**Background**

Repairers of round balers, and builders of conveyors and fans, need a replacement self-aligning rolling bearing for 50 mm shafts. These shafts bend under load, and their housings are seldom in line. The housing holds the seals and the grease, so the bearing is open at both sides. The maker is a rolling-bearing factory.

**Goals**

- Carry 20 kN radial load at 540 rpm for a basic rating life of at least 4,000 hours (ISO 281).
- Take shocks of 40 kN radial together with 3 kN axial, either way, with a static safety factor of at least 2 (ISO 76). Axial load comes only with the shocks.
- Run with the shaft up to 1.5° out of line in any direction.
- Let grease from the housing reach every rolling surface.
- Arrive as one unit. A fitter can swing it open by hand for cleaning and shut it again without losing a piece.

**Constraints**

- Bore 50 mm, outside diameter 90 mm, width 23 mm, to ISO 15.
- Shaft: seat 50 k5, shoulder 57 mm in diameter, fillet up to 1 mm.
- Housing: seat 90 H7, shoulder opening 83 mm, fillet up to 1 mm. One grease port opens at the middle of the seat's width, at any angle round it.
- Radial internal clearance 0.035 to 0.055 mm before fitting (normal class).
- With the bearing in line, nothing stands beyond its 23 mm width, because covers run close to it.
- Volume: 100,000 a year.
- Factory cost: €8 at most.
- The factory's press can place only round punches away from its main axes.
- Final assembly is done by hand at benches with small hand presses.

## Design

**What the loads ask for**

Life: 4,000 h × 60 × 540 rpm is 130 million turns. At 20 kN that needs a dynamic rating of 20 × 130^0.3 = 86 kN. I size the contacts for 21.4 kN, to keep a little in hand.

Shock: each row will lean 8.75°, so ISO 76 counts axial load 0.44 / tan 8.75° = 2.86 times. The equivalent load is 40 + 2.86 × 3 = 48.6 kN, and a factor of 2 asks for a static rating of 97 kN.

All this must fit in a ring section 20 mm high and 23 mm wide.

**Choosing what rolls, and what keeps it straight**

| Question | Option | Result |
|---|---|---|
| Rolling bodies | Two rows of balls in a hollow sphere | Even 36 balls of 11 mm give about 3 × 36 × 11² = 13 kN static. Fails. |
| | One row of barrel rollers | Its line of contact is square to the shaft, so 3 kN axial pushes the load toward the rollers' ends. Loses. |
| | **Two rows of barrel rollers leaning opposite ways** | Carries both loads and pivots in one sphere. |
| Squaring the rollers | Fixed rib on the inner ring | The blank grows from about 62 to 77 mm, and some 0.26 kg of steel becomes chips. Loses on cost. |
| | **Loose ring between the rows** | Carries no bearing load, so it can be a cheap pressing. |
| Spacing the rollers | Machined brass cage | Dear metal and 36 milled pockets a bearing. Loses on cost. |
| | **Two pressed steel cages** | Little metal, made in press strokes. |

**Fitting two rows into 23 mm**

The outer raceway is a sphere of radius 41.5 mm about the bearing's centre. Inner ring, rollers and cages tilt in it as one.

The rollers are 11 mm in diameter and 8 mm long, 18 to a row. ISO 76 gives 44 × (1 − 0.153) × 36 × 7.4 × 11 × 0.988 = 108 kN static. ISO 281 gives 1.15 × 88.3 × (2 × 7.4 × 0.988)^(7/9) × 18^(3/4) × 11^(29/27) = 94 kN dynamic.

The lean has little freedom. At 10° each row moves out by 0.77 mm and, with end play taken up, takes its cage past the ring's face. At 7.75° the loose ring between the rows would be only 0.2 mm thick at its bore.

**Keeping load off the rollers' ends**

At 21.4 kN the worst roller carries 5 × 21,400 / (36 × 0.988) = 3.0 kN. Spread over 6 mm of barrel, that gives about 2.0 GPa at the inner raceway. The shock gives 6.8 kN and 3.0 GPa, against the 4.0 GPa on which ISO 76 rests. This calls for through-hardened bearing steel at about 61 HRC.

The barrel's radius is 40 mm against raceways of 41.5 mm, so the unloaded gap 3 mm from the middle is only 0.004 mm. Beyond that an R12 relief opens the gap to about 0.04 mm at the ends.

**Bars where there is room for them**

Neighbouring rollers leave only 1.35 mm between them at the pitch circle. I put the cage's bars further out, on a 17° cone, where they can be about 2 mm wide. The ordinary windows are 10.8 mm wide, so an 11 mm roller goes in from inside and cannot fall outwards.

Each cage ends in a straight collar of 77 mm bore, which runs on the 76.8 mm guide ring. The collar is 79 mm outside and passes the outer ring's 80.2 mm opening.

The guide ring floats on a 61.8 mm land between the inner raceways. Its flanks follow the rollers' inner ends with 0.1 mm of play, falling to about 0.05 mm at the sides of each end. A skewed roller meets the flank there and is squared.

**Getting the last rollers in**

The full set measures about 83 mm over the rollers and cannot enter an 80.2 mm opening. Each cage therefore has two opposite loading windows, left empty while the outer ring passes over crosswise. They are straight-sided and 10.9 mm wide, so the last rollers snap in from outside past a catch of 0.05 mm a side. Notches in the cage's inner edge mark them.

**Grease from a port at an unknown angle**

A groove 5.5 mm wide and 1 mm deep runs round the outer ring at mid-width. Three 2.5 mm holes lead from it to the space between the rows. At 1.5° of tilt the barrels' loaded middle still runs 1 mm clear of the holes.

**Materials and processes at 100,000 a year**

| Piece | Count | Material | Process | What it asks of the shape |
|---|---|---|---|---|
| Outer ring | 1 | 100Cr6 | Turned from tube, drilled, hardened, ground, sphere honed | Groove and holes finished soft; even section |
| Inner ring | 1 | 100Cr6 | Turned from tube, hardened, ground, raceways honed | Raceways open to the faces for the wheel |
| Roller | 36 | 100Cr6 | Cold headed, hardened, ground, honed, sorted | Largest in the middle; rounded corners |
| Cage | 2 | DC01, 1 mm | Blanked, drawn, trimmed, pierced, broached, tumbled | One thickness; wall opening toward the collar |
| Guide ring | 1 | Sintered steel | Pressed from powder, sintered, sized | No undercut; small flats at the flanks' edges |

The loading windows lie on the press's main axis and are punched whole. Each of the others is opened by a cluster of round punches and trimmed by broaching. Lands coined on the bars would spread the rollers' pressure, but this press cannot place them at those angles, so the bars keep plain edges, eased by tumbling. At a window's widest these edges lie 1.2 mm above the roller's axis, where the roller is 10.69 mm wide. A window of 10.8 mm thus leaves it (10.8 − 10.69) / 2, or about 0.05 mm a side. The windows are broached to 10.8 mm, plus 0.05 and minus nothing, so that none grips its roller.

No parts are bought in.

**Order of assembly**

1. Gauge the rings and choose a roller group. One micron on roller diameter moves the clearance by two.
2. Slide the guide ring onto the inner ring's land.
3. Fill 16 windows of each cage from inside. Slide one cage on from each end, notches in line.
4. Pass the outer ring crosswise over the empty windows and turn it home.
5. Swivel it until those windows stand clear. Snap in the last four rollers with a hand press, at an estimated 150 N each.
6. Swing the rings into line, check the clearance and oil.

**Check against the brief**

| Target | Verdict |
|---|---|
| 4,000 h at 20 kN | Met: (94/20)^(10/3) = 174 million turns, 5,400 h; 4,300 h at 21.4 kN |
| Static factor 2 | Met: 108 / 48.6 = 2.2 |
| 1.5° out of line | Met: the barrels' middle stays on the sphere to 2.0° |
| Grease to every rolling surface | Open path to both rows; spread to be tested |
| One unit, swings open and shut | To be tested, once the lead-in takes in the loose rollers |
| 50 × 90 × 23 mm; shaft and housing | Met: ring corners of 1.8 × 2.4 mm clear the 1 mm fillets |
| Clearance 0.035 to 0.055 mm | Met: 0.044 mm, held by sorting rollers |
| Nothing beyond 23 mm in line | Not yet shown: by estimate 0.16 mm is left at the worst tolerance of rings and windows, and the press shop must show that the cup's own height keeps within it |
| €8 | Not costed, which must be done before release; served by pressed cages, a ribless inner ring, headed rollers and a sintered guide ring |
| Press and bench limits | Met: windows by round punches and broaching, bars with plain edges, last rollers by hand press |

**Where it is tight**

- The cage's face sits 0.8 mm inside the rings' faces. With all end play taken up, I estimate that 0.42 mm is left. Broached window ends can lie up to 0.2 mm behind the drawn pads, which leaves 0.22 mm, and rings at the bottom of their width tolerance take another 0.06 mm. The last 0.16 mm is for the cup's own height tolerance; a face only 0.6 mm deep would stand out by 0.04 mm. Longer rollers would raise the life but make this worse. The flat of the cage's flange, 9.7 mm from mid-width inside, clears the rollers' outer ends at 9.55 mm, but a window broached 0.2 mm long lets a roller touch it, and wear there has to be checked.
- At 1.5° of tilt the cage's flange stands about 0.1 mm past the outer ring's face, or 0.5 mm with end play taken up, inside the 83 mm shoulder opening. The inner ring's edge stands about 0.8 mm past it, or 0.9 mm with end play taken up. Whether the covers leave that room is still to be asked of the buyer.
- Swung out, a roller in a loading window can hang 0.6 mm out, and the cage can sag another 0.15 mm. The lead-in's lip lies only 0.66 mm outside the sphere, so these rollers, and the floating guide ring, may need easing in by hand. The lead-in's 30° must be opened until its lip takes in the full 0.75 mm.
- The 0.05 mm catch on the last rollers is small, and snapping them in will wear some of it away. The 10.9 mm width still needs a tolerance, and must be narrowed if trial rollers drop out.
- The 0.05 mm that a roller has on each side between plain bars falls to about 0.02 mm where the cage sags 0.15 mm toward it. Wear on those edges has to be checked.

design.py (build123d, millimetres) builds the pieces and their assembly, and ends with product, the parts list, where each made piece names the folder of its shop programs. Its other words: bodies: what moves as one, the first standing still; joints: a tree, each at 0 in the pose drawn; lifted: off the floor for this move; couples: gears, screws, belts and cables; order: each copy with the way it comes from, and how far; show: about six seconds of the product at work; planet: wheels on a carrier; part_of: the larger machine; yearly: how many are made in a year; spec: the ratings, loads, sizes and flows of such a product; turn: leaves its place by turning.

FILE: design.py
"""Double-row spherical roller bearing 22210, open, with pressed steel window cages.

Rings and cages are built about the bearing's centre; their sections are drawn as (r, z).
"""

from math import asin, cos, degrees, radians, sin, sqrt, tan

from build123d import *


# Rings
BORE = 50  # ISO 15, for a shaft of 50 k5
OUTSIDE = 90  # ISO 15, for a housing of 90 H7
WIDTH = 23
HALF = WIDTH / 2
CORNER_W, CORNER_H, CORNER_R = 1.8, 2.4, 3  # ISO 582: clears a shoulder's fillet of 1
LEAD_IN, LEAD_ANGLE = 0.8, 30  # gathers swung-out rollers; the loaded track stays on the sphere to 1.5 degrees of tilt
INNER_CHAMFER = 0.3
GROOVE_W = 5.5
GROOVE_DEPTH = 1
GROOVE_FILLET = 0.5
GROOVE_R = OUTSIDE / 2 - GROOVE_DEPTH
OIL_HOLE, OIL_SINK = 2.5, 2.9
OIL_HOLES = 3
RACE_R = 41.5  # the sphere, and the curve of the inner raceways
LAND_D = 61.8  # between the inner raceways
CLEARANCE = 0.044  # radial, normal class, shared by four contacts and set by sorting the rollers

# Rollers
ROLLERS = 18  # in each row
SPACING = 360 / ROLLERS
ROLLER_D = 11
ROLLER_L = 8
BARREL_R, BARREL_L = 40, 6  # the middle of the barrel, a little rounder than the raceways
RELIEF_R = 12  # from there to the corners, to keep the load off the ends
ROLLER_CORNER = 0.3
CONTACT = 8.75  # degrees that each row leans
SIN, COS = sin(radians(CONTACT)), cos(radians(CONTACT))
ROW = RACE_R - CLEARANCE / 4 - ROLLER_D / 2  # from the bearing's centre to a roller's
INNER_CONTACT = RACE_R - CLEARANCE / 2 - ROLLER_D  # and to where a roller touches the inner ring
RACE_CENTRE = Vector(COS, SIN) * (INNER_CONTACT + RACE_R)  # of the upper inner raceway's curve

# Guide ring
GUIDE_BORE = LAND_D + 0.1  # floats on the land
GUIDE_D = 76.8  # carries both cages
GUIDE_FLAT = 0.3  # at both edges of a flank, so that the punch has no feather edge
GUIDE_PLAY = 0.1  # to the middle of a roller's end, half that at its sides: it meets the ring before it wedges

# Cages
SHEET = 1
CAGE_FACE = HALF - 0.8  # stays inside the rings' faces with all end play taken up and the windows broached long
CAGE_BORE = 60.2
CAGE_D = 73.7  # where the cone would meet the face
CAGE_CONE = 17  # keeps the bars outside the pitch circle
CAGE_BEND = 0.5  # inside, at the face
COLLAR_BORE = GUIDE_D + 0.2  # the cup's straight mouth, which runs on the guide ring
COLLAR_BEND = 2  # inside
CAGE_GAP = 0.3  # between the two collars
POCKET_PLAY = 0.1  # from a roller to its window's ends
WINDOW_L = ROLLER_L + 2 * POCKET_PLAY
WINDOW_W = ROLLER_D - 0.2  # narrower than a roller, which stays in when it is swung out
WINDOW_BELLY = 1.3  # a window is widest so far above its middle, where the bars lie closer to the roller's axis
WINDOW_CORNER = 0.4
THROAT = ROLLER_D - 0.1  # of the two straight-sided loading windows at the notches, where the last rollers snap in
NOTCH_D = 4
NOTCH_DEPTH = 1
NOTCH_AT = CAGE_BORE / 2 + NOTCH_DEPTH - NOTCH_D / 2

POSE = -56.5

# A roller's seat has x outward along its line of contact and z along the roller
POCKETS = [Plane(Rot(Z=k * SPACING) * Rot(Y=-CONTACT) * Pos(X=ROW)) for k in range(ROLLERS)]
LOADING = POCKETS[::ROLLERS // 2]
OIL_MOUTHS = [Plane.YZ.rotated((0, 0, k * 360 / OIL_HOLES)).offset(GROOVE_R) for k in range(OIL_HOLES)]


def nearest(builder, r, *heights):
    return [builder.vertices().sort_by_distance((r, z))[0] for z in heights]


def ring_corner(seat, way):
    """The rounded corner between a ring's seat and its upper face, which lies outward (1) or inward (-1) of it."""
    return RadiusArc((seat, HALF - CORNER_H), (seat + way * CORNER_W, HALF), way * CORNER_R)


def groove(beyond=0):
    """The lubrication groove, with flanks at 45 degrees that run on beyond the outside."""
    r, lip, floor = OUTSIDE / 2 + beyond, GROOVE_W / 2 + beyond, GROOVE_W / 2 - GROOVE_DEPTH
    return FilletPolyline((r, lip), (GROOVE_R, floor), (GROOVE_R, -floor), (r, -lip), radius=GROOVE_FILLET)


def lead_in():
    """The cone from the outer ring's upper face down to the sphere."""
    r = sqrt(RACE_R**2 - (HALF - LEAD_IN)**2)
    return Vector(r + LEAD_IN * tan(radians(LEAD_ANGLE)), HALF), Vector(r, HALF - LEAD_IN)


def make_outer_ring():
    lip, root = lead_in()
    with BuildPart() as ring:
        with BuildSketch(Plane.XZ):
            with BuildLine():
                corner = ring_corner(OUTSIDE / 2, -1)
                Line((OUTSIDE / 2, GROOVE_W / 2), corner @ 0)
                Polyline(corner @ 1, lip, root)
                mirror(about=Plane.XZ)
                groove()
                RadiusArc(root, (root.X, -root.Y), RACE_R)  # the raceway
            make_face()
        revolve(axis=Axis.Z)
        with Locations(*OIL_MOUTHS):
            CounterSinkHole(OIL_HOLE / 2, OIL_SINK / 2, OUTSIDE / 2 - RACE_R, 90)
    return ring.part


def make_inner_ring():
    with BuildPart() as ring:
        with BuildSketch(Plane.XZ) as section:
            with BuildLine():
                corner = ring_corner(BORE / 2, 1)
                Line((BORE / 2, 0), corner @ 0)
                Polyline(corner @ 1, (LAND_D / 2, HALF), (LAND_D / 2, 0))
                mirror(about=Plane.XZ)
            make_face()
            with Locations(RACE_CENTRE, (RACE_CENTRE.X, -RACE_CENTRE.Y)):
                Circle(RACE_R, mode=Mode.SUBTRACT)  # the raceways
            chamfer(nearest(section, LAND_D / 2, HALF, -HALF), INNER_CHAMFER)
        revolve(axis=Axis.Z)
    return ring.part


def roller_section(stock=0, corner=ROLLER_CORNER):
    r, half = ROLLER_D / 2 + stock, ROLLER_L / 2 + stock
    sweep = degrees(asin(BARREL_L / 2 / BARREL_R))
    with BuildSketch() as section:
        with BuildLine():
            barrel = CenterArc((r - BARREL_R, 0), BARREL_R, -sweep, 2 * sweep)
            relief = JernArc(barrel @ 1, barrel % 1, RELIEF_R, 2 * sweep)
            mirror(relief, about=Plane.XZ)
            x, y, _ = relief @ 1
            Polyline((x, y), (0, y), (0, -y), (x, -y))
        make_face()
        Rectangle(2 * ROLLER_D, 2 * half, mode=Mode.INTERSECT)
        fillet(nearest(section, r, half, -half), corner)
    return section.sketch


def make_roller():
    with BuildPart() as roller:
        with BuildSketch(Plane.XZ):
            add(roller_section())
        revolve(axis=Axis.Z)
    return roller.part


def cup_side(depth, start, end):
    """The drawn cup's section, so deep under its outside, from radius start on the face to the height end on the collar."""
    top, collar = CAGE_FACE - depth, COLLAR_BORE / 2 + SHEET - depth
    neck = CAGE_D / 2 - depth * tan(radians(45 - CAGE_CONE / 2))
    foot = top - (collar - neck) / tan(radians(CAGE_CONE))
    with BuildLine(mode=Mode.PRIVATE) as side:
        Polyline((start, top), (neck, top), (collar, foot), (collar, end))
        fillet(nearest(side, neck, top), CAGE_BEND + SHEET - depth)
        fillet(nearest(side, collar, foot), COLLAR_BEND + SHEET - depth)
    return side.line


def window(loading):
    """A window's outline, with y along its roller: barrel-shaped, or straight for loading."""
    with BuildSketch(mode=Mode.PRIVATE) as outline:
        Rectangle(THROAT, WINDOW_L)
        if not loading:
            for way in (1, -1):
                with Locations((way * (BARREL_R - WINDOW_W / 2), WINDOW_BELLY)):
                    Circle(BARREL_R, mode=Mode.INTERSECT)
        fillet(outline.vertices(), WINDOW_CORNER)
    return outline.sketch


def make_cage():
    bore, collar, mouth = CAGE_BORE / 2, COLLAR_BORE / 2, CAGE_GAP / 2
    with BuildPart() as cage:
        with BuildSketch(Plane.XZ):
            with BuildLine():
                add([cup_side(0, bore, mouth), cup_side(SHEET, bore, mouth)])
                Line((bore, CAGE_FACE), (bore, CAGE_FACE - SHEET))
                Line((collar, mouth), (collar + SHEET, mouth))
            make_face()
        revolve(axis=Axis.Z)
        # Windows, cut square to the rollers so that their ends are flat pads
        for seat in POCKETS:
            with BuildSketch(Plane(seat.origin, seat.y_dir, seat.x_dir)):
                add(window(seat in LOADING))
        extrude(amount=ROLLER_D / 2, mode=Mode.SUBTRACT)
        with Locations((0, 0, CAGE_FACE)), PolarLocations(NOTCH_AT, len(LOADING)):
            Hole(NOTCH_D / 2, SHEET)
    return cage.part


def guide_flank():
    """The guide ring's upper flank, along the rollers' inner ends."""
    low, high = [(r, (r * SIN - ROLLER_L / 2 - GUIDE_PLAY) / COS) for r in (GUIDE_BORE / 2 + GUIDE_FLAT, GUIDE_D / 2 - GUIDE_FLAT)]
    return [(GUIDE_BORE / 2, low[1]), low, high, (GUIDE_D / 2, high[1])]


def make_guide_ring():
    with BuildPart() as ring:
        with BuildSketch(Plane.XZ):
            Polygon(*[(r, -z) for r, z in guide_flank()], *reversed(guide_flank()), align=None)
        revolve(axis=Axis.Z)
    return ring.part


UPPER = Pos(Z=HALF) * Rot(Z=POSE)
LOWER = UPPER * Rot(X=180)
SEATS = dict(enumerate([Plane(row * seat.location) for row in (UPPER, LOWER) for seat in POCKETS], 1))

if __name__ == "__main__":
    cage, roller = make_cage(), make_roller()
    assembly = Compound(children=[
        UPPER * make_outer_ring(),  # Outer ring-1
        UPPER * make_inner_ring(),  # Inner ring-1
        UPPER * make_guide_ring(),  # Guide ring-1
        UPPER * cage,  # Cage-1
        LOWER * cage,  # Cage-2
        *[seat.location * roller for seat in SEATS.values()],  # Roller
    ])

CENTRE, AXIS = [0, 0, HALF], [0, 0, 1]
ROWS = [("upper", "Cage-1", 1, list(SEATS)[:ROLLERS]), ("lower", "Cage-2", -1, list(SEATS)[ROLLERS:])]
LAST = list(SEATS)[::ROLLERS // 2]  # the rollers in the loading windows
CAGE_LAG = RACE_R / (INNER_CONTACT + RACE_R)  # turns that a cage falls behind in one turn of the inner ring
ROLLER_RATIO = CAGE_LAG * INNER_CONTACT * COS / (ROLLER_D / 2)  # and that a roller makes in its window

product = {
    "name": "Spherical roller bearing 22210",
    "yearly": 100000,
    "part_of": "round baler",
    "pieces": {
        "Outer ring": {"folder": "outer_ring", "material": "bearing steel 100Cr6", "finish": "polished steel"},
        "Inner ring": {"folder": "inner_ring", "material": "bearing steel 100Cr6", "finish": "polished steel"},
        "Roller": {"folder": "roller", "material": "bearing steel 100Cr6", "finish": "polished steel"},
        "Cage": {"folder": "cage", "material": "steel DC01", "finish": "steel"},
        "Guide ring": {"folder": "guide_ring", "material": "sintered steel", "finish": "steel"},
    },
    "bodies": {
        "outer": ["Outer ring-1"],
        "inner": ["Inner ring-1"],
        "guide": ["Guide ring-1"],
        **{f"{row} cage": [copy] for row, copy, _, _ in ROWS},
        **{f"roller {n}": [f"Roller-{n}"] for n in SEATS},
    },
    "joints": [
        # The inner ring turns and swivels on its rollers without end: 1.5 degrees under load, right round unmounted
        {"name": "shaft", "type": "ball", "on": "outer", "moves": "inner", "at": CENTRE, "axis": AXIS,
         "range": {"tilt": [-180, 180], "lean": [-180, 180]}, "lifted": True},
        # The guide ring floats on the land; the rollers' ends drag it round at no fixed ratio
        {"name": "guide", "type": "hinge", "on": "inner", "moves": "guide", "at": CENTRE, "axis": AXIS},
        # A cage's collar runs on the guide ring
        *[{"name": f"{row} cage", "type": "hinge", "on": "guide", "moves": f"{row} cage", "at": CENTRE, "axis": AXIS}
          for row, _, _, _ in ROWS],
        # A roller has no axle: it lies between the two raceways, and its window only spaces it
        *[{"name": f"roller {n}", "type": "hinge", "on": f"{row} cage", "moves": f"roller {n}",
           "at": list(SEATS[n].origin), "axis": list(SEATS[n].z_dir)} for row, _, _, rollers in ROWS for n in rollers],
    ],
    "couples": [
        *[{"follows": f"{row} cage", "drive": "shaft.turn", "ratio": -CAGE_LAG, "friction": True, "planet": True,
           "between": [f"Roller-{rollers[0]}", "Inner ring-1"]} for row, _, _, rollers in ROWS],
        *[{"follows": f"roller {n}", "drive": "shaft.turn", "ratio": -way * ROLLER_RATIO, "friction": True, "planet": True,
           "between": [f"Roller-{n}", "Inner ring-1"]} for _, _, way, rollers in ROWS for n in rollers],
    ],
    "order": [
        {"put": ["Inner ring-1"]},
        {"put": ["Guide ring-1"], "from": AXIS, "travel": WIDTH},
        # Each cage lies on its face and is filled from inside, all but the loading windows; its collar then finds the guide ring
        *[step for row, copy, way, rollers in ROWS for step in (
            {"group": row, "steps": [{"put": [copy]}, *[
                {"put": [f"Roller-{n}"], "path": [list(SEATS[n].x_dir * -ROLLER_D), [0, 0, -way * WIDTH]]} for n in rollers if n not in LAST]]},
            {"put": [f"@{row}"], "from": [0, 0, way], "travel": WIDTH})],
        # The outer ring passes crosswise over the empty windows
        {"put": ["Outer ring-1"], "from": list(Plane(UPPER).y_dir), "travel": OUTSIDE,
         "turn": {"at": CENTRE, "axis": list(Plane(UPPER).x_dir), "angle": 90}},
        # With the outer ring swivelled clear of those windows, the last rollers snap in from outside
        *[{"put": [f"Roller-{n}"], "from": list(SEATS[n].x_dir), "travel": 2 * ROLLER_D} for n in LAST],
    ],
    "show": [
        {"move": {"shaft.turn": 360}, "seconds": 2, "steady": True},
        {"move": {"shaft.tilt": 30}, "seconds": 1},
        {"move": {"shaft.turn": 720}, "seconds": 2, "steady": True},
        {"move": {"shaft.tilt": 0}, "seconds": 1},
    ],
    "spec": {
        "size": [OUTSIDE, OUTSIDE, WIDTH],
        "grams": 630,
        # A working load, a fifth of the static rating of 108 kN (ISO 76); the baler's housing takes it from the outer ring
        "loads": [{"on": "Inner ring-1", "newtons": 21400, "way": [0, 1, 0], "at": CENTRE}],
        "flows": [{"of": "grease", "in": list((UPPER * Pos(X=GROOVE_R - 0.5)).position), "bore": 1,
                   "out": list((UPPER * Rot(Z=SPACING / 2) * Pos(CAGE_D / 2 + 2, 0, HALF - 0.5)).position)}],
    },
}
